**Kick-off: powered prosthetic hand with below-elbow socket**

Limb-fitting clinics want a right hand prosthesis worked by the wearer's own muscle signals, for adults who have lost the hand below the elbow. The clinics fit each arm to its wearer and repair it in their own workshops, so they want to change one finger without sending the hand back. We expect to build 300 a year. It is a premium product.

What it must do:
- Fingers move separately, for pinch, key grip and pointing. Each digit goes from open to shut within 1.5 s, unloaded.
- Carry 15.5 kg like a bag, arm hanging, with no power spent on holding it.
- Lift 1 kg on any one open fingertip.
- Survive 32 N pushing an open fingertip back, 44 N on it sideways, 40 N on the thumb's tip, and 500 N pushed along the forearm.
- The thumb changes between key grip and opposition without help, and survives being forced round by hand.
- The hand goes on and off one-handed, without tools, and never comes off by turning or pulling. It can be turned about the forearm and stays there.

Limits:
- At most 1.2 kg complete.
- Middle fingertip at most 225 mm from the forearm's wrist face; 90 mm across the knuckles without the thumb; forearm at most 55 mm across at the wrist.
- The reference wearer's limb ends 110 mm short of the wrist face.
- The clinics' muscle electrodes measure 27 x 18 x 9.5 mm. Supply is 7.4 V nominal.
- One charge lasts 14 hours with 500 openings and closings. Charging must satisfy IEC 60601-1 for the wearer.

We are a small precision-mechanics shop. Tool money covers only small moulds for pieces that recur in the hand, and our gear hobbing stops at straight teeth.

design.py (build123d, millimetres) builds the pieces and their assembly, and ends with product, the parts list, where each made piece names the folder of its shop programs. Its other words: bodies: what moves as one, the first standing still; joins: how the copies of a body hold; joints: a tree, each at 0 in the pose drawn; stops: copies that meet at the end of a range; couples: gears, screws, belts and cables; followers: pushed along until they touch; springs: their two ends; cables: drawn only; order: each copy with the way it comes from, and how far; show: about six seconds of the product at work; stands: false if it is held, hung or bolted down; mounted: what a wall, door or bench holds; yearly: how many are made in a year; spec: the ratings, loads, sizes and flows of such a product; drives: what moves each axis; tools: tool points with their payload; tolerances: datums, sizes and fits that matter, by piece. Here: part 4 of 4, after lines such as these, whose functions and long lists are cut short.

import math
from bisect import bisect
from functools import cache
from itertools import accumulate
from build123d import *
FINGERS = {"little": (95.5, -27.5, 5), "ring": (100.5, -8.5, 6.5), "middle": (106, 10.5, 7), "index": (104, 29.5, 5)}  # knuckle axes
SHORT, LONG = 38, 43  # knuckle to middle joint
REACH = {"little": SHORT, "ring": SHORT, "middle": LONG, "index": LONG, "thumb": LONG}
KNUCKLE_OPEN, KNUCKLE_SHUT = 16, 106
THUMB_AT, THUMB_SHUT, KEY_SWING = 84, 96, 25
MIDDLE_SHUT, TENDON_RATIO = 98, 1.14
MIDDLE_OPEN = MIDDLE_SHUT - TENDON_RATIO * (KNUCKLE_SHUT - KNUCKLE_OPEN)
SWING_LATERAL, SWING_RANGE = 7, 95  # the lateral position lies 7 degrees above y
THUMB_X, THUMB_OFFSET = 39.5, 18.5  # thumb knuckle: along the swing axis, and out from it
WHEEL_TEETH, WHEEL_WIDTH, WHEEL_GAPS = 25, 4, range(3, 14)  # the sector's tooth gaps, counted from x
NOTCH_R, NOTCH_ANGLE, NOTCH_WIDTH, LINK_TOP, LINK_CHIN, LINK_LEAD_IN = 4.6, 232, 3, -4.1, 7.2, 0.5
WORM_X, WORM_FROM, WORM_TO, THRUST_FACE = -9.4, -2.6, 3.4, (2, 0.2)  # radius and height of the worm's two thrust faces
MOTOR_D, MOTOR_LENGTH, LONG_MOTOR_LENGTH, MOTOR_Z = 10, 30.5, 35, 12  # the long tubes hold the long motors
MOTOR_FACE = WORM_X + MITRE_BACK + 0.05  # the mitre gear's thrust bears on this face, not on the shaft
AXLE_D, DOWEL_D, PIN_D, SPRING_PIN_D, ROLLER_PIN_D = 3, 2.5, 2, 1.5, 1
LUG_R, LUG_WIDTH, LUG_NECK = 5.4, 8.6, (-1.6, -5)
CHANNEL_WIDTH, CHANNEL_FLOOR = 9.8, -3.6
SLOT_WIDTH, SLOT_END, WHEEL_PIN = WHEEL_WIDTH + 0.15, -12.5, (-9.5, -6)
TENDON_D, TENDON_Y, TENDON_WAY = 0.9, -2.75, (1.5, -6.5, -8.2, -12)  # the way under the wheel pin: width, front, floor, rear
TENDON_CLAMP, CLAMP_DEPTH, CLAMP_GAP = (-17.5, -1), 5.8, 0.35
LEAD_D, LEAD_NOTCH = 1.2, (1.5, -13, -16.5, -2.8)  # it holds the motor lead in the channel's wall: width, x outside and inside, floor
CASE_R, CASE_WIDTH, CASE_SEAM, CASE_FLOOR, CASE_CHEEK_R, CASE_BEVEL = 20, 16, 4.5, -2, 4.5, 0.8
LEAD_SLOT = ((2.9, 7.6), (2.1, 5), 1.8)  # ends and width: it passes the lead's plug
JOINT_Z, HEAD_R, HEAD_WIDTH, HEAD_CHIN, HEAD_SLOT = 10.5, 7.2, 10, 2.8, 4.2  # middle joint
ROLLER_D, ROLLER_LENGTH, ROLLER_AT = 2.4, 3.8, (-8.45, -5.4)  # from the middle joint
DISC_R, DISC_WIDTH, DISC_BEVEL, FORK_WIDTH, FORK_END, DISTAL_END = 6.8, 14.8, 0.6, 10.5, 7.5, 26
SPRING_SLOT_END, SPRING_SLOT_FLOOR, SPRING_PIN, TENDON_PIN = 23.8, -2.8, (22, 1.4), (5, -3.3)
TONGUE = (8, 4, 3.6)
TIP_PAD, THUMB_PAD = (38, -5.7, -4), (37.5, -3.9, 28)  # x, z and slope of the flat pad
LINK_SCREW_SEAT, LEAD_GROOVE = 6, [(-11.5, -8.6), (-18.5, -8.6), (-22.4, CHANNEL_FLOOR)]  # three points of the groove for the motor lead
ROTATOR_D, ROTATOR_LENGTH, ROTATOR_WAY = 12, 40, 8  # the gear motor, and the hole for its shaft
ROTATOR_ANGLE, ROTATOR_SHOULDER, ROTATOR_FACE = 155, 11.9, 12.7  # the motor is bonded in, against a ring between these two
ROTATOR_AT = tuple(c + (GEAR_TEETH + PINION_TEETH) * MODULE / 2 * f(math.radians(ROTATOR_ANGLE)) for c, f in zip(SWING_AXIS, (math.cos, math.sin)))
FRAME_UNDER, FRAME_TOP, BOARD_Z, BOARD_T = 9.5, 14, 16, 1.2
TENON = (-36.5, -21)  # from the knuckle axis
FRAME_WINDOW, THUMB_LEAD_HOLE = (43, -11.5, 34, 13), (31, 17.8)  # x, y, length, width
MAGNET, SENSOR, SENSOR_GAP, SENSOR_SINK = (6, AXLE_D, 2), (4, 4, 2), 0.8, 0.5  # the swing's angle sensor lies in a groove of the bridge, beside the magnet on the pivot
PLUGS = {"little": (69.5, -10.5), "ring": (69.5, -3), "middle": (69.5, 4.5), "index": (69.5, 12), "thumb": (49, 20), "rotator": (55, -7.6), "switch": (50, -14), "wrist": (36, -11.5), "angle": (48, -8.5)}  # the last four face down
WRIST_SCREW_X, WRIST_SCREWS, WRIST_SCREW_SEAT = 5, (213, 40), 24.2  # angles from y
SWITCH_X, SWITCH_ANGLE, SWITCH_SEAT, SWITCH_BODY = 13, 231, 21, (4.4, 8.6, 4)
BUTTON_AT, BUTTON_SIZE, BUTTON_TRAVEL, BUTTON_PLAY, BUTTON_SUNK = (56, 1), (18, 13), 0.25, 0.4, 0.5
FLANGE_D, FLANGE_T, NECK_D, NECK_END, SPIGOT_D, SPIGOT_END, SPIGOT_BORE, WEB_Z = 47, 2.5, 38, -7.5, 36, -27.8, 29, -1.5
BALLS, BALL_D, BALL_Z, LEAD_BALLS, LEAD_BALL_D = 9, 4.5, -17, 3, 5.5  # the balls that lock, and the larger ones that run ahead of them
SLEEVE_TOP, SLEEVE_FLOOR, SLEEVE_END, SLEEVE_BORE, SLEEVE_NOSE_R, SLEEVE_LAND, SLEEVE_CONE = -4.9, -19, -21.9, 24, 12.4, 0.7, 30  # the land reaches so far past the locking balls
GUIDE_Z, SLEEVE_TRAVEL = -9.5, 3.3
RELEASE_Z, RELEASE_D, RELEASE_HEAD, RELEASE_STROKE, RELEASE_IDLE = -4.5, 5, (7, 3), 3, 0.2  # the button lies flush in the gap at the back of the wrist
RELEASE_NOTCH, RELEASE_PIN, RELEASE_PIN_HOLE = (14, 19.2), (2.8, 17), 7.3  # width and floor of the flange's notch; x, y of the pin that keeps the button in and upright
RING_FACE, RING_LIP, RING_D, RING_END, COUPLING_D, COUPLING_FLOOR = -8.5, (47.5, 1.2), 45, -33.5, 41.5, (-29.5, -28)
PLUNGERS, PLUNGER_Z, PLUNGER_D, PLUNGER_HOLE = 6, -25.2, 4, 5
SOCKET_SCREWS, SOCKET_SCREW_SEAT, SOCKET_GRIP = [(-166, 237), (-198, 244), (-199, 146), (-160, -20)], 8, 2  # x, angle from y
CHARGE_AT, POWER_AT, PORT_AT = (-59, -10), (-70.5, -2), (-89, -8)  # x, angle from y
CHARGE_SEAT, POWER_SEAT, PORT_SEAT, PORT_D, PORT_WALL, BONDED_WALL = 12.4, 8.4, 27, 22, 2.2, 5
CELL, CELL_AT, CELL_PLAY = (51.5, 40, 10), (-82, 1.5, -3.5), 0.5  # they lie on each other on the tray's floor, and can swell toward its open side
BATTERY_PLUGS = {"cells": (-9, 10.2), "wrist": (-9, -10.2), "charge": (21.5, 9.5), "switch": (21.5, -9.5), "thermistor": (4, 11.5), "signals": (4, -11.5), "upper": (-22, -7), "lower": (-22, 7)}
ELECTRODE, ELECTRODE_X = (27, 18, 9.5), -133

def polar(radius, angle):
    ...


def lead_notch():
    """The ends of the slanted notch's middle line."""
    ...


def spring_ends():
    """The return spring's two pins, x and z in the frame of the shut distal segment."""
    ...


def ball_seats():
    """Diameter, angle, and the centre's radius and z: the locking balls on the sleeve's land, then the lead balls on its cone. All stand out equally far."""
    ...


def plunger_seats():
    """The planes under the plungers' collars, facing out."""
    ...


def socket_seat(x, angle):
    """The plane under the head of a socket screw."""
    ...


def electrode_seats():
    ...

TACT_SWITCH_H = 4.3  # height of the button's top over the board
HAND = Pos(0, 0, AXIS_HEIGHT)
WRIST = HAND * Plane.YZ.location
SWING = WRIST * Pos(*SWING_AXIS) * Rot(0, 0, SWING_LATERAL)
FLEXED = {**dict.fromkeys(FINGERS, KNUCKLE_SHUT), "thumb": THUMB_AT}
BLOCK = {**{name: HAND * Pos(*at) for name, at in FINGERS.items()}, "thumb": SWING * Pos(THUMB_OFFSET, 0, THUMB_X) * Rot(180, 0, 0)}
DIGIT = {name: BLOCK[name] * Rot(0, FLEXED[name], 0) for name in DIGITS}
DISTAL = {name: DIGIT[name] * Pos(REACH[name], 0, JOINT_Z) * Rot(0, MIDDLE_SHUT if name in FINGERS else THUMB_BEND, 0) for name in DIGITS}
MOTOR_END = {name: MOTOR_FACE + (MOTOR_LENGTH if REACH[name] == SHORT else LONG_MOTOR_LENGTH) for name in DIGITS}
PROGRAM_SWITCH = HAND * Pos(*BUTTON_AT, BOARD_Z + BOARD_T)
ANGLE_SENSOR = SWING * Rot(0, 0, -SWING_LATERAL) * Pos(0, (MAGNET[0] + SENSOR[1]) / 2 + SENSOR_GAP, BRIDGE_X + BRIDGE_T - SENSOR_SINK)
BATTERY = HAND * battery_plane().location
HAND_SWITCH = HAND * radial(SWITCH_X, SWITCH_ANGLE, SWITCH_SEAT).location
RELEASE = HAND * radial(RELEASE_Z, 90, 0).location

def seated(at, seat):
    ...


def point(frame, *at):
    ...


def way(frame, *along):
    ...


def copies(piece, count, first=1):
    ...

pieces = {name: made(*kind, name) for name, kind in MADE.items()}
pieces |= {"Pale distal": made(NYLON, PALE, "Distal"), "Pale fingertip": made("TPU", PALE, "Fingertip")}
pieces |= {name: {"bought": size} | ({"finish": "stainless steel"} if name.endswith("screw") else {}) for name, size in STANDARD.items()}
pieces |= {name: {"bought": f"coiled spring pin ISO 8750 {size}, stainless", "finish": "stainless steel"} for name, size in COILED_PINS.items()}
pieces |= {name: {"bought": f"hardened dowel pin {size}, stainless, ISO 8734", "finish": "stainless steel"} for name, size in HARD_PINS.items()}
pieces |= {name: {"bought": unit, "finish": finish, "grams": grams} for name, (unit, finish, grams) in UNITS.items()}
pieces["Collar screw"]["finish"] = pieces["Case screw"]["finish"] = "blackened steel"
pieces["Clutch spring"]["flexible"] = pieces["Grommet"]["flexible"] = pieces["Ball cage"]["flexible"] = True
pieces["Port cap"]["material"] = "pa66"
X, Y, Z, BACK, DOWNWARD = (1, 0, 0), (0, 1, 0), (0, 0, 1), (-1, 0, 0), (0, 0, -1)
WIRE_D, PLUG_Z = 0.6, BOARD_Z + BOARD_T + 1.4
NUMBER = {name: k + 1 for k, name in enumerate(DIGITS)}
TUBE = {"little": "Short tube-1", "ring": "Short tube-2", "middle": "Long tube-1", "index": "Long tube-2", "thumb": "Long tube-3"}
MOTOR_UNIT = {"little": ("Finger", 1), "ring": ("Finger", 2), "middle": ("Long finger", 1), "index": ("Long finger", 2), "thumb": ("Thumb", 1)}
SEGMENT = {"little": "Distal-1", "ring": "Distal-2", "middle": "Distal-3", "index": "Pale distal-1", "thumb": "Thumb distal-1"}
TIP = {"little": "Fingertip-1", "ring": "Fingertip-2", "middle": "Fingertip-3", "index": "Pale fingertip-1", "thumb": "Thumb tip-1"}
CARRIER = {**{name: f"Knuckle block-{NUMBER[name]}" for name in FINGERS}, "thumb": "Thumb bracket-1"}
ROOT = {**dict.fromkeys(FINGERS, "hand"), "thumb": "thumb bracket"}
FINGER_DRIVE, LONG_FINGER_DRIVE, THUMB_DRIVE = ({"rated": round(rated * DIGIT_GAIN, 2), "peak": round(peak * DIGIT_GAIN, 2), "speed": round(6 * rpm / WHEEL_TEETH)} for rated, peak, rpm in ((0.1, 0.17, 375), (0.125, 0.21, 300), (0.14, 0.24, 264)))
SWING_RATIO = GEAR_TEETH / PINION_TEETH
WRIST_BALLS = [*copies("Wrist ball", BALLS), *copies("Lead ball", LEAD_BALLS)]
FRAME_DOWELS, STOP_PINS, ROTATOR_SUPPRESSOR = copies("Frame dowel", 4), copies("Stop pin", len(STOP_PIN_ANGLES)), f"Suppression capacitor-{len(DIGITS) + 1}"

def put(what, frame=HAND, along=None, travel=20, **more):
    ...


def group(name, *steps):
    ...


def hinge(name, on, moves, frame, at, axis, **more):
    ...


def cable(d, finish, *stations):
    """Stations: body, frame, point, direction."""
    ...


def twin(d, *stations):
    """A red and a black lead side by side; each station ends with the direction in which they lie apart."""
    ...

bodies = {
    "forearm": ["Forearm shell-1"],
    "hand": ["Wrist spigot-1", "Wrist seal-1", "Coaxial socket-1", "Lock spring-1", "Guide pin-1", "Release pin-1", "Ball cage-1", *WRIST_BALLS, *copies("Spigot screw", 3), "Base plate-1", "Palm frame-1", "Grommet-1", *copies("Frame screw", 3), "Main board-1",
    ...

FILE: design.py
# Every machine screw and set screw, and the clutch nut, is set with medium threadlocker
joins = [
    ["Lamination ring-1", "Forearm shell-1", "glue"], ["Port cap-1", "Forearm shell-1", "snap"], ["Coaxial plug-1", "Detent hub-1", "glue"], ["Coaxial socket-1", "Wrist spigot-1", "glue"],
    ["Charge socket-1", "Forearm shell-1", "glue"], ["Power switch-1", "Forearm shell-1", "glue"],  # put in from outside with their leads; the epoxy round their necks also keeps sweat out
    ["Cell-1", "Battery tray-1", "glue"], ["Cell-2", "Cell-1", "glue"],  # with thin stretch-release tape, so that they can be changed
    *([plunger, "Detent hub-1", "press"] for plunger in copies("Plunger", PLUNGERS)), *([pin, "Wrist spigot-1", "press"] for pin in ("Guide pin-1", "Release pin-1")),
    ["Ball cage-1", "Wrist spigot-1", "glue"], *([pin, "Thumb bracket-1", "press"] for pin in STOP_PINS),
    ["Rotator motor-1", "Rotator housing-1", "glue"], ["Swing magnet-1", "Thumb pivot-1", "glue"], ["Swing sensor-1", "Thumb bridge-1", "glue"], [ROTATOR_SUPPRESSOR, "Rotator motor-1", "solder"],
    *([dowel, piece, "press"] for dowel, other in zip(FRAME_DOWELS, 2 * ["Base plate-1"] + 2 * ["Thumb bridge-1"]) for piece in ("Palm frame-1", other)),
    *([electrode, "Inner socket-1", "glue"] for electrode in copies("Electrode", 2)),
    *([insert, "Inner socket-1", "press"] for insert in copies("Socket insert", 4)),  # knurled, and melted in
    ["Program switch-1", "Main board-1", "solder"], ["Hand switch-1", "Palm cover-1", "glue"], *([dowel, "Base plate-1", "press"] for dowel in copies("Housing dowel", 2)), ["Swing pinion-1", "Rotator shaft-1", "glue"],
    ["Lower bearing outer-1", "Base plate-1", "glue"], ["Lower bearing inner-1", "Thumb shaft-1", "press"], ["Upper bearing outer-1", "Thumb bridge-1", "glue"], ["Upper bearing inner-1", "Thumb pivot-1", "press"],
    ["Thumb pivot-1", "Thumb bracket-1", "press"], ["Thumb lock pin-1", SEGMENT["thumb"], "press"], ["Thumb lock pin-1", TUBE["thumb"], "press"],
]
joints = [
    hinge("wrist", "forearm", "hand", HAND, (BALL_Z, 0, 0), X, holds_by=["Wrist seal-1", "Wrist coupling-1"]),  # the O-ring holds 0.3 N m and the detents 0.8; it wipes off dust, and the hand is not waterproof
    *({"name": f"detent {k + 1}", "type": "slide", "on": "forearm", "moves": f"detent {k + 1}", "at": point(WRIST, *seat.origin), "axis": way(WRIST, *seat.z_dir), "range": [-0.45, 0.05]} for k, seat in enumerate(plunger_seats())),
    {"name": "wrist lock", "type": "slide", "on": "hand", "moves": "lock sleeve", "at": point(HAND, BALL_Z, 0, 0), "axis": X, "range": [0, SLEEVE_TRAVEL]},
    {"name": "wrist release", "type": "slide", "on": "hand", "moves": "release button", "at": point(RELEASE, 0, 0, RELEASE_PIN[1]), "axis": DOWNWARD, "range": [0, RELEASE_STROKE]},
    {"name": "hand switch", "type": "slide", "on": "hand", "moves": "slider", "at": point(HAND_SWITCH, 0, 0, 0), "axis": way(HAND_SWITCH, 0, -1, 0), "range": [0, 2]},
    {"name": "program", "type": "slide", "on": "hand", "moves": "button", "at": point(PROGRAM_SWITCH, 0, 0, TACT_SWITCH_H), "axis": [0, 0, -1], "range": [0, BUTTON_TRAVEL]},
    hinge("thumb swing", "hand", "thumb bracket", SWING, (0, 0, THUMB_X), (0, 0, -1), range=[0, SWING_RANGE], after={"thumb": KNUCKLE_OPEN - THUMB_AT}),
    hinge("rotator", "hand", "rotator shaft", WRIST, (*ROTATOR_AT, ROTATOR_FACE), Z),
]
couples = [{"follows": "rotator", "drive": "thumb swing", "ratio": SWING_RATIO, "between": ["Swing pinion-1", "Swing gear-1"]}]
springs = [{"copy": "Lock spring-1", "from": ["lock sleeve", point(WRIST, 0, 0, SLEEVE_FLOOR)], "to": ["hand", point(WRIST, 0, 0, WEB_Z)]}]
drives = [{"joint": "thumb swing", "by": ["Rotator motor-1", "Rotator shaft-1"], "rated": 0.24, "peak": 0.36, "speed": 220, "brake": True}]
stops = [*({"joint": "wrist lock", "at": at, "between": ["Lock sleeve-1", "Guide pin-1"]} for at in (0, SLEEVE_TRAVEL)),
         *({"joint": "wrist release", "at": at, "between": ["Release button-1", other]} for at, other in ((0, "Release pin-1"), (RELEASE_STROKE, "Wrist spigot-1"))),
         *({"joint": "thumb swing", "at": at, "between": [pin, "Rotator housing-1"]} for pin in STOP_PINS for at in (0, SWING_RANGE))]
digit_order, fitting, leads = {}, {}, []

for name, k in NUMBER.items():
    digit, block, tube, segment, reach = DIGIT[name], BLOCK[name], TUBE[name], SEGMENT[name], REACH[name]
    wheel, worm, axle, joint_pin = (f"{piece}-{k}" for piece in ("Worm wheel", "Worm", "Knuckle axle", "Joint pin"))
    motor, shaft = (f"{MOTOR_UNIT[name][0]} {piece}-{MOTOR_UNIT[name][1]}" for piece in ("motor", "motor shaft"))
    inner_bush, outer_bush, worm_gear, motor_gear = f"Worm bush-{k}", f"Worm bush-{k + 5}", f"Mitre gear-{k}", f"Mitre gear-{k + 5}"
    case_a, case_b, collar_screws, proximal = f"Gear case A-{k}", f"Gear case B-{k}", copies("Collar screw", 2, 2 * k - 1), f"{name} proximal"
    link, wheel_pin, tip_bush, suppressor = f"Wheel link-{k}", f"Wheel pin-{k}" if name in FINGERS else "Link screw-1", f"Shaft bush-{k}", f"Suppression capacitor-{k}"
    bodies[ROOT[name]] += [wheel, axle, link, wheel_pin]
    bodies |= {proximal: [tube, case_a, case_b, f"Case screw-{k}", inner_bush, outer_bush, tip_bush, motor, suppressor, *collar_screws], f"{name} worm": [worm, worm_gear], f"{name} motor": [shaft, motor_gear]}
    joins += [[axle, CARRIER[name], "press"], [link, wheel, "glue"], [worm_gear, worm, "glue"], [motor_gear, shaft, "glue"], [motor, case_b, "glue"], [tip_bush, case_b, "glue"], [joint_pin, segment, "press"], [TIP[name], segment, "glue"],
              [suppressor, motor, "solder"]]
    joins += [[tube, case, kind] for case in (case_a, case_b) for kind in ("glue", "snap")]  # the bond takes the digit's moment, at 2.5 MPa; latch and screws hold the tube while it sets
    stops += [{"joint": name, "at": KNUCKLE_OPEN - FLEXED[name], "between": [case_a, CARRIER[name]]}]
    closing = {"range": [KNUCKLE_OPEN - KNUCKLE_SHUT, 0]} if name in FINGERS else {"range": [KNUCKLE_OPEN - THUMB_AT, THUMB_SHUT - THUMB_AT], "after": {"thumb swing": KEY_SWING}}
    joints += [hinge(name, ROOT[name], proximal, block, (0, 0, 0), Y, **closing),
               hinge(f"{name} worm", proximal, f"{name} worm", digit, (WORM_X, 0, 0), Z), hinge(f"{name} motor", proximal, f"{name} motor", digit, (MOTOR_FACE, 0, MOTOR_Z), X)]
    couples += [{"follows": f"{name} worm", "drive": name, "ratio": WHEEL_TEETH, "between": [worm, wheel]}, {"follows": f"{name} motor", "drive": f"{name} worm", "ratio": 1, "between": [motor_gear, worm_gear]}]
    drives += [{"joint": name, "by": [motor, shaft], **(THUMB_DRIVE if name == "thumb" else FINGER_DRIVE if REACH[name] == SHORT else LONG_FINGER_DRIVE)}]
    digit_order[name] = [
        group(f"{name} worm", put(worm), put(outer_bush, digit, (0, 0, -1), 6), put(inner_bush, digit, Z, 9), put(worm_gear, digit, Z, 6)),
        group(f"{name} motor", put([motor, shaft]), put(suppressor, digit, X, 3), put(motor_gear, digit, BACK, 7), put(tip_bush, digit, BACK, 3)),
        group(f"{name} wheel", put(wheel), put(link, block, (polar(1, NOTCH_ANGLE)[0], 0, polar(1, NOTCH_ANGLE)[1]), 5)),
        group(f"{name} gears", put(f"@{name} worm"), put(f"@{name} wheel", digit, X, 4)),  # the throat wraps the worm, so they are meshed first
        put(case_b), put(f"@{name} gears", digit, Y, 8), put(case_a, digit, Y, 10), put(f"Case screw-{k}", digit, Y, 14), put(f"@{name} motor", digit, X, 22),
        put(tube, digit, X, 28), put(collar_screws, digit, (0, 0, -1), 8), put(CARRIER[name], digit, (0, 0, -1), 25), put(wheel_pin, digit, Y, 18), put(axle, digit, (0, -1, 0), 18)]
    # The lead leaves the case beside the knuckle and runs over the axle to its hold on the block, so that its free length stays the same as the digit shuts
    lane, rear = 1 if name in FINGERS else -1, MOTOR_END[name]
    (top_x, top_z), (low_x, low_z), _ = LEAD_SLOT
    beside = lane * (CASE_WIDTH / 2 + LEAD_D / 2 + 0.2)
    inside = [(proximal, digit, at, along) for at, along in (
        ((low_x - 0.8, beside, low_z - 2.6), (0.3, 0, 1)), (((top_x + low_x) / 2, lane * 5.8, (top_z + low_z) / 2), (0, -lane, 0.2)), ((top_x + 0.1, lane * 3.1, 6.3), (0.7, -lane, 0)), ((7.5, lane * 2.4, 6.1), X),
        ((rear - 1.5, lane * 2.7, 6.3), X), ((rear + 0.8, lane * 2.3, 9), (0.2, 0, 1)))]
    px, py = PLUGS[name]
    if name in FINGERS:
        distal, small = DISTAL[name], [f"{piece}-{k}" for piece in ("Tendon roller", "Roller pin", "Anchor pin", "Return spring", "Tendon pin", "Spring pin")]
        roller, roller_pin, anchor, spring, tendon_pin, spring_pin = small
        bodies[proximal] += [roller, roller_pin, anchor]
        bodies[f"{name} distal"] = [segment, TIP[name], joint_pin, tendon_pin, spring_pin, spring]
        stops += [{"joint": name, "at": 0, "between": [collar_screws[0], CARRIER[name]]}]
        joins += [[wheel_pin, CARRIER[name], "press"], [roller_pin, tube, "press"], [anchor, tube, "press"], [tendon_pin, segment, "press"], [spring_pin, segment, "press"]]
        joints += [hinge(f"{name} tip", proximal, f"{name} distal", distal, (0, 0, 0), Y, range=[MIDDLE_OPEN - MIDDLE_SHUT, 0])]
        couples += [{"follows": f"{name} tip", "drive": name, "ratio": TENDON_RATIO, "cable": True}]  # the mean: the tendon's lever on the middle joint runs from 3.2 to 6 mm
        (ax, az), (bx, bz) = spring_ends()
        springs += [{"copy": spring, "from": [proximal, point(distal, ax, 0, az)], "to": [f"{name} distal", point(distal, bx, 0, bz)]}]
        digit_order[name] += [put(roller, digit, (0, 0, -1), 5), put([roller_pin, anchor], digit, Y, 14), put(f"Tendon washer-{k}", block, Z, 6), put(f"Tendon screw-{k}", block, Z, 8)]
        out = (0, 1 if name == "index" else -1, 0)
        fitting[name] = [group(name, *digit_order[name]), put(f"@{name}", HAND, (0, 0, -1), 45), put(f"Block screw-{k}", HAND, (0, 0, -1), 15),
                         group(f"{name} tip", put(segment), put(TIP[name], distal, X, 10), put([tendon_pin, spring_pin], distal, Y, 15)),
                         put(f"@{name} tip", distal, (0.5, 0, 0.87), 20), put(joint_pin, HAND, out, 16), put(spring, distal, Z, 10)]
        drum, under = LUG_R + TENDON_D / 2 + 0.02, (PIN_D + TENDON_D) / 2 + 0.02
        wrap = [("hand", block, (x + polar(r, a)[0], TENDON_Y, z + polar(r, a)[1]), (sense * math.sin(math.radians(a)), 0, -sense * math.cos(math.radians(a))))
                for (x, z), r, sense, angles in ((WHEEL_PIN, under, -1, (-120, -70, -22)), ((0, 0), drum, 1, (176, 140, 108, 76))) for a in angles]
        # The tendon, a pre-stretched braid that breaks at 1400 N and bears 340 N with 32 N on the open finger, has a spliced eye on the tendon pin and no knot. It passes under the wheel pin and
        # takes a turn under the washer of the tendon screw, where its length is set, and set again, with the finger shut and the back cover off; eye and turn are left off
        leads += [cable(TENDON_D, "grey braided liquid-crystal polymer", ("hand", block, (TENDON_CLAMP[0] + 2.8, TENDON_Y, CHANNEL_FLOOR + 0.3), (1, 0, -0.9)), *wrap,
                        (proximal, digit, (0, TENDON_Y, drum), X), (proximal, digit, (reach - 24, -1.2, drum), X), (proximal, digit, (reach + ROLLER_AT[0], 0, JOINT_Z + ROLLER_AT[1] + (ROLLER_D + TENDON_D) / 2), X),
                        (f"{name} distal", distal, (TENDON_PIN[0], 0, TENDON_PIN[1] - PIN_D / 2 - 0.3), (0.1, 0, 1)))]
        (ox, oy), (ix, iy), bed = *lead_notch(), LEAD_NOTCH[3] + LEAD_D / 2 + 0.05
        leads += [cable(LEAD_D, "red silicone", ("hand", HAND, (px + 3, py, PLUG_Z), X), ("hand", block, (TENON[1] - 2.5, 4.4, PLUG_Z - FINGERS[name][2] - 1), (1, 0, -0.5)),
                        ("hand", block, (TENON[1] + 0.9, 4.4, 4), DOWNWARD), ("hand", block, (ix - 0.8, iy - 0.6, bed + 0.2), (1, 0.3, -0.3)),
                        ("hand", block, (ox, oy, bed), (ox - ix, oy - iy, 0)), ("hand", block, (ox + 4, beside, bed + 0.4), (1, 0, 0.15)), *inside)]
    else:
        thumb_screws = copies("Thumb screw", 2)
        bodies[proximal] += [segment, TIP[name], joint_pin, "Thumb lock pin-1", "Thumb filler-1", *thumb_screws]
        digit_order[name] += [put(segment, DISTAL[name], X, 16), put([joint_pin, "Thumb lock pin-1"], digit, Y, 16), put("Thumb filler-1", DISTAL[name], Z, 10), put(thumb_screws, digit, Y, 12), put(TIP[name], DISTAL[name], X, 10)]
        # Bedded in the bracket's groove, the lead leaves it beside the swing axis, whose whole range changes the span to the grommet by 2 mm
        groove, (gx, gy) = Edge.make_three_point_arc(*LEAD_GROOVE), THUMB_LEAD_HOLE
        bedded = [("thumb bracket", block, ((groove @ t).X, y, (groove @ t).Y), (-(groove % t).X, out, -(groove % t).Y)) for t, y, out in ((1, -6.7, 0), (0.65, -6.7, 0), (0.3, -6.8, 0), (0, -8, -0.35))]
        leads += [cable(LEAD_D, "red silicone", ("hand", HAND, (px, py + 3, PLUG_Z), Y), ("hand", HAND, (px - 4, py + 6, PLUG_Z - 1.5), (-1, 0, -0.3)), ("hand", HAND, (gx + 4, gy + 2.5, FRAME_TOP + 1), (-1, -0.6, 0)),
                        ("hand", HAND, (gx, gy, FRAME_TOP - 2), DOWNWARD), ("hand", HAND, (gx + 0.5, gy, FRAME_UNDER - 1.5), (0.4, 0, -1)), *bedded, *inside)]

# Supply: two lithium cells in series, each with its protection board: 7.4 V (8.4 V full), 2.5 A while all digits close, 6.7 A for the moment in
#   which all six motors stall. On the battery board it runs from the cells' plug through a slow 5 A fuse and the high-side switch that the power switch (J4) works
#   to J2, and on through the coaxial plug to J7 of the main board.
# Charging: 9 V from a medical mains unit (IEC 60601-1, two means of patient protection) in the charge socket (J3), through a 1 A fuse to the charger chip, which gives 0.5 A,
#   watches the cells' thermistor (J5) and lights a lamp behind the port cap. The socket's break contact lies in series with the power switch: hand and electrodes are dead while a plug is in.
# 7.4 V motor rail: behind the high-side switch Q1, which the hand switch (J8) works; off cuts all six drives.
#   U2 drives the little and ring fingers (J1, J2), U3 middle and index (J3, J4), U4 thumb and rotator (J5, J6), in 1.5 A bridges on heat pads: two-core high-flex leads in a silicone sleeve
#   on 2.5 A plugs, limited by their shunts to 1.25 A (the rotator: twin leads, 1 A plug, 0.4 A). All six motors are brushed: a capacitor on each leads the sparks' noise from both tags to the can.
# 3.3 V rail, 60 mA, from U5: controller U1, radio U6, beeper, program switch and swing sensor.
# Sensors: both electrodes take 7.4 V on the battery board (J6, J7) and send their signals by J8 and the coaxial plug to two analogue inputs; the six shunts go to six more, and each digit
#   finds its zero by stalling on its open stop. The ninth reads the swing sensor (J9), by which the thumb is placed: it gives the field's direction all round, so the magnet
#   may be bonded at any angle, and its zero is taken on the lateral stop. The tenth reads the battery: under 6.8 V the beeper warns, and under 6.4 V the hand only opens.
# In the forearm every lead ends in a plug on the battery board, and is long enough to reach it with the tray drawn out 155 mm at the elbow end: the wrist's leads
#   are 240 mm and more, the charge socket's and the power switch's 165 and more.
plug_end, cell_end, (wx, wy), (rx, ry), (sx, sy), (hx, hy) = RING_END - 2, CELL_AT[0] + CELL[0] / 2, *(PLUGS[name] for name in ("wrist", "rotator", "switch", "angle"))
charge, power, (upper, lower) = seated(CHARGE_AT, CHARGE_SEAT), seated(POWER_AT, POWER_SEAT), (HAND * seat.location for seat in electrode_seats())
near_cell, far_cell = (CELL_AT[1] - (layer + 0.5) * CELL[2] for layer in (0, 1))


def in_forearm(*stations):
    return [("forearm", HAND, at, along) for at, along in stations]


def at_plug(name, dx, dy, along, lift=1):
    x, y = BATTERY_PLUGS[name]
    return "forearm", BATTERY, (x + dx, y + dy, BOARD_T + lift), along


def wrist_coil(y, z, r):
    """From the coaxial plug, two turns of slack in front of the tray."""
    turns = [((plug_end - 5 - 0.8 * k, *polar(r, 60 + 90 * k)), (-0.03, *polar(1, 150 + 90 * k))) for k in range(8)]
    return in_forearm(((plug_end, y, z), BACK), ((plug_end - 4, y + 6, z + 3), (0, 1, 0.6)), *turns, ((plug_end - 24, 12, r - 3), BACK))


cables = [
    *leads,
    *(cable(d, finish, ("hand", HAND, (2, 0, z), (1, -0.6, 0)), ("hand", HAND, (5, -5.5, z), (0.4, -1, 0)), ("hand", HAND, (11, -11.5, z), (1, -0.3, 0)), ("hand", HAND, (26, wy + dy, z - 2), X),
            ("hand", HAND, (wx + dx, wy + dy, BOARD_Z - 10), Z))
      for d, finish, z, dx, dy in ((1.3, "red pvc", -0.7, 1.5, -1.5), (1.3, "black pvc", 0.7, -1.5, -1.5), (0.7, "white pvc", -1.8, 1.5, 1.5), (0.7, "yellow pvc", 1.8, -1.5, 1.5))),
    *twin(WIRE_D, ("hand", HAND, (ROTATOR_FACE + ROTATOR_LENGTH, *ROTATOR_AT), X, Z), ("hand", HAND, (57, -3.5, 3), (0, -1, 0.3), X), ("hand", HAND, (rx, ry, BOARD_Z - 4.3), Z, X)),
    *(cable(WIRE_D, "blue pvc", ("hand", HAND_SWITCH, (0, 2 * k, -SWITCH_BODY[2] - 2), (0.6, 0, -1)), ("hand", HAND, (24, -16, k - 6), (1, 0, 0.3)), ("hand", HAND, (42, -17, k - 1), X),
            ("hand", HAND, (sx - k / 2, sy, BOARD_Z - 4.3), Z)) for k in (1, -1)),
    cable(1, "grey pvc", ("hand", ANGLE_SENSOR, (0, SENSOR[1] / 2, 1.2), Y), ("hand", HAND, (67.5, 12, 8), (0, -1, 0)), ("hand", HAND, (64, 3, 8), (-1, -0.4, 0)), ("hand", HAND, (hx + 7, hy + 1, 7), (-1, -0.4, 0)),
          ("hand", HAND, (hx, hy, BOARD_Z - 4.3), Z)),
    cable(1.4, "red pvc", *in_forearm(((cell_end, near_cell, -2), X), ((cell_end + 6, (near_cell + far_cell) / 2, -2), (0, -1, 0)), ((cell_end, far_cell, -2), BACK))),
    *(cable(1.4, finish, *in_forearm(((cell_end, y, z), X), ((cell_end + loop, 3, z - 4), (0, 1, -0.5)), ((cell_end - 4, 10.5, k - 24), BACK)), at_plug("cells", 8, 10.5 - k, BACK), at_plug("cells", k, 4, (0, -1, 0)))
      for finish, y, z, loop, k in (("red pvc", near_cell, -9, 6, 1), ("black pvc", far_cell, -12, 8, -1))),
    cable(1, "white pvc", *in_forearm(((cell_end, near_cell, -14), X), ((cell_end + 5, 3, -17), (0, 1, -0.4)), ((cell_end - 4, 12.2, -21.5), BACK)), at_plug("thermistor", 5, 6.5, (-1, 0, -0.3), 2), at_plug("thermistor", 0, 2.5, (0, -1, 0))),
    *(cable(1.4, finish, *wrist_coil(0, 1.5 * k, 19 - k), at_plug("wrist", 8, k - 10.5, BACK), at_plug("wrist", k, -4, Y)) for finish, k in (("red pvc", -1), ("black pvc", 1))),
    cable(1.2, "grey pvc", *wrist_coil(2, 0, 16), at_plug("signals", 5, -6, BACK, 2), at_plug("signals", 0, -2.5, Y)),
    cable(1.6, "black pvc", ("forearm", charge, (0, 0, -16.5), (-1, 0.4, -0.3)), *in_forearm(((-70, 17, -20), BACK), ((-116, 22, -22), BACK), ((-122, 19, -27), (0, -0.5, -1)), ((-116, 15, -31), X), ((-53, 13, -24), (1, 0, 0.15)),
                                                                                                        ((-47.5, 12, -18.5), Z)), at_plug("charge", 7, 0, BACK), at_plug("charge", 2.5, 0, BACK)),
    *(cable(0.8, "blue pvc", ("forearm", power, (0, 1.5 * k, -16.5), (-1, 0, -0.3)),
            *in_forearm(*(((x, y, z - 0.6 * k * turn), along) for (x, y, z), along, turn in (((-80, 19, 0), (-1, 0.1, 0.4), 1), ((-116, 24, 9), BACK, 1), ((-122 - 0.6 * k, 22, 14), (0, -0.4, 1), 0), ((-116, 19, 19), X, -1),
                                                                                             ((-90, 18.5, 19), X, -1), ((-83 + 0.6 * k, 18, 12), DOWNWARD, 0), ((-90, 17.5, 5), BACK, 1), ((-97 - 0.6 * k, 17, 12), Z, 0),
                                                                                             ((-90, 16.5, 19), X, -1), ((-60, 16, 13), (1, 0, -0.2), -1)))),
            at_plug("switch", 7 + 0.6 * k, -3, (0, 1, -0.5), 3), at_plug("switch", 2.5, 0.6 * k, BACK)) for k in (1, -1)),
    *(cable(1.2, "grey pvc", ("forearm", seat, (ELECTRODE[0] / 2, 0, 8), (0.3, 0, 1)), *in_forearm(((-108, 3, z), X), ((-68, 3, near), X), ((-63, 7, near), Y), ((-68, 11, near), BACK), ((-106, 12, z), BACK)),
            at_plug(name, -8, math.copysign(6, -z), (0, math.copysign(1, z), 0), 3), at_plug(name, -2.5, 0, X))
      for name, seat, z, near in (("upper", upper, 25, 22), ("lower", lower, -34, -29))),
]

balls_in = {ball: [0, *(round(v, 3) for v in polar(-1.05, angle))] for ball, (_, angle, _, _) in zip(WRIST_BALLS, ball_seats())}
order = [
    put("Wrist spigot-1"), put("Coaxial socket-1", HAND, BACK, 32), put("Wrist seal-1", HAND, BACK, 19), put("Lock spring-1", HAND, BACK, 30), put("Lock sleeve-1", HAND, BACK, 26),
    put("Guide pin-1", HAND, DOWNWARD, 14), put("Release button-1", HAND, Z, 12), put("Release pin-1", HAND, X, 10), *(put(ball, WRIST, (*polar(1, angle), 0), 6) for ball, (_, angle, _, _) in zip(WRIST_BALLS, ball_seats())),
    put("Ball cage-1", in_place="opened"), put("Base plate-1", HAND, X, 6), put(copies("Spigot screw", 3), HAND, BACK, 38), put(copies("Housing dowel", 2), HAND, X, 20),
    group("thumb shaft", put("Thumb shaft-1"), put(["Lower bearing outer-1", "Lower bearing inner-1"], HAND, BACK, 6),
          *(put(f"{piece}-1", HAND, X, 16) for piece in ("Swing gear", "Clutch washer", "Clutch spring", "Nut washer", "Clutch nut"))), put("@thumb shaft", HAND, X, 20),
    group("rotator", put("Rotator housing-1"), put(["Rotator motor-1", "Rotator shaft-1"], HAND, X, 34), put(ROTATOR_SUPPRESSOR, HAND, X, 3), put("Swing pinion-1", HAND, BACK, 8)),
    put("@rotator", HAND, X, 18), put(copies("Housing screw", 2), HAND, X, 48),
    group("thumb", *digit_order["thumb"], put(STOP_PINS, HAND, BACK, 6), put("Thumb pivot-1", HAND, X, 8), put(["Upper bearing outer-1", "Upper bearing inner-1"], HAND, X, 8)),
    put("@thumb", path=[[4.6, 0, 0], [0, 40, 0]]), put("Set screw-1", BLOCK["thumb"], Y, 12),
    # Base, frame and bridge are a matched set: screwed up on a mandrel through both bearing seats, they had their dowel holes reamed together
    group("bridge", put("Thumb bridge-1"), put("Swing sensor-1", HAND, X, 4)), put("@bridge", HAND, X, 8), put("Swing magnet-1", HAND, X, 4),
    group("frame", put("Palm frame-1"), put("Grommet-1", HAND, Z, 6)), put("@frame", HAND, X, 45), put(copies("Frame screw", 3), HAND, Z, 10), put(copies("Bridge screw", 2), HAND, Z, 12),
    put(FRAME_DOWELS, HAND, Z, 14),  # then the screws are drawn tight
    put("Main board-1", HAND, Z, 8), put(["Program switch-1", "Program switch button-1"], HAND, Z, 8), put(copies("Board screw", 4), HAND, Z, 8),
    *fitting["middle"], *fitting["ring"], *fitting["little"], *fitting["index"],
    put("Program button-1", HAND, Z, 12), put("Back cover-1", HAND, Z, 28), put(copies("Cover screw", 2), HAND, DOWNWARD, 40),

    group("palm cover", put("Palm cover-1"), put(["Hand switch-1", "Hand switch slider-1"], HAND_SWITCH, Z, 10)), put("@palm cover", path=[[0, 0, -6], [0, -50, 0]]), put("Palm screw-1", HAND, DOWNWARD, 20),
    *(put(f"Cuff screw-{k + 1}", WRIST, (*polar(1, angle), 0), 8) for k, angle in enumerate(WRIST_SCREWS)),
    group("forearm",
          group("hub", put("Detent hub-1"), *(put([f"Plunger-{k + 1}", f"Plunger ball-{k + 1}"], WRIST, tuple(seat.z_dir), 6) for k, seat in enumerate(plunger_seats())), put("Coaxial plug-1", HAND, X, 15)),
          group("coupling", put("Wrist coupling-1"), put("@hub", HAND, X, 28), put("Lamination ring-1", HAND, BACK, 24), put(copies("Coupling screw", 3), HAND, BACK, 12)),
          group("inner socket", put("Inner socket-1"), put("Electrode-1", upper, Z, 12), put("Electrode-2", lower, Z, 12),
                *(put(f"Socket insert-{k + 1}", socket_seat(*at).location, Z, 6) for k, at in enumerate(SOCKET_SCREWS))),
          put("Forearm shell-1"), put("@coupling", HAND, X, 28),
          put(["Charge socket-1", "Charge contacts-1"], charge, Z, 19), put("Power switch-1", power, Z, 19),
          group("tray", put("Battery tray-1"), put("Battery board-1", BATTERY, Z, 6), put(copies("Battery board screw", 2), BATTERY, Z, 8), put("Cell-1", BATTERY, DOWNWARD, 16), put("Cell-2", BATTERY, DOWNWARD, 16)),
          put("@tray", HAND, BACK, 155),
          put("@inner socket", HAND, BACK, 100), *(put(f"Socket screw-{k + 1}", socket_seat(*at).location, Z, 9) for k, at in enumerate(SOCKET_SCREWS)), put("Port cap-1", seated(PORT_AT, PORT_SEAT), Z, 12)),
    put("@forearm", HAND, BACK, 25, aside={"Lock sleeve-1": [SLEEVE_TRAVEL, 0, 0], **balls_in}),  # the coupling's mouth pushes balls and sleeve aside
]

OPEN = KNUCKLE_OPEN - KNUCKLE_SHUT
THUMB_OPEN = KNUCKLE_OPEN - THUMB_AT
product = {
    "name": "Myoelectric hand with forearm socket",
    "yearly": 300,
    "pieces": pieces,
    "bodies": bodies,
    "joins": joins,
    "joints": joints,
    "stops": stops,
    "couples": couples,
    "followers": [{"joint": "wrist lock", "between": ["Lock sleeve-1", "Release button-1"], "toward": -1},
                  *({"joint": f"detent {k}", "between": [f"Plunger ball-{k}", "Wrist spigot-1"], "toward": 1} for k in range(1, PLUNGERS + 1))],
    "springs": springs,
    "drives": drives,
    "tools": [{"on": "Palm frame-1", "at": point(HAND, 85, 1, -20), "payload_kg": 15.5},  # 152 N carried in the shut hand
              *({"on": TIP[name], "at": point(DISTAL[name], TIP_PAD[0], 0, TIP_PAD[1]), "payload_kg": 1} for name in FINGERS)],
    "cables": cables,
    "order": order,
    "show": [
        {"move": {**dict.fromkeys(FINGERS, OPEN), "thumb": THUMB_OPEN}, "seconds": 1.3},
        {"move": {"thumb swing": 84, "wrist": 75}, "seconds": 0.7},
        {"move": {"index": -43, "middle": -43, "thumb": -21.6, "ring": -30, "little": -25}, "seconds": 0.9},
        {"move": {**dict.fromkeys(FINGERS, OPEN), "thumb": THUMB_OPEN}, "seconds": 0.9},
        {"move": {"thumb swing": KEY_SWING, "wrist": 0, "middle": 0, "ring": 0, "little": 0}, "seconds": 1.3},
        {"move": {"index": -16, "thumb": 6.8}, "seconds": 1.3},
        {"move": {"thumb": 0}, "seconds": 0.2},
        {"move": {"index": 0, "thumb swing": 0}, "seconds": 0.3},
    ],
    "tolerances": {"together": [["Base plate", "Palm frame"], ["Palm frame", "Thumb bridge"]]},
    "stands": False,
    "mounted": ["Inner socket-1"],
    "spec": {
        "grams": 950,  # an estimate: hand 515 to 565 g, socket with cells and electrodes about 400 g
        "volts": 7.4,
        "loads": [{"on": "Knuckle block-3", "newtons": 152, "way": X}, {"on": "Palm frame-1", "newtons": 500, "way": BACK},
                  *({"on": SEGMENT[name], "newtons": newtons, "way": way(DISTAL[name], *along), "at": point(DISTAL[name], DISTAL_END + TONGUE[0], 0, 0)}
                    for name, newtons, along in (("middle", 32, Z), ("index", 44, (0, -1, 0)), ("thumb", 40, Z)))],
    },
}
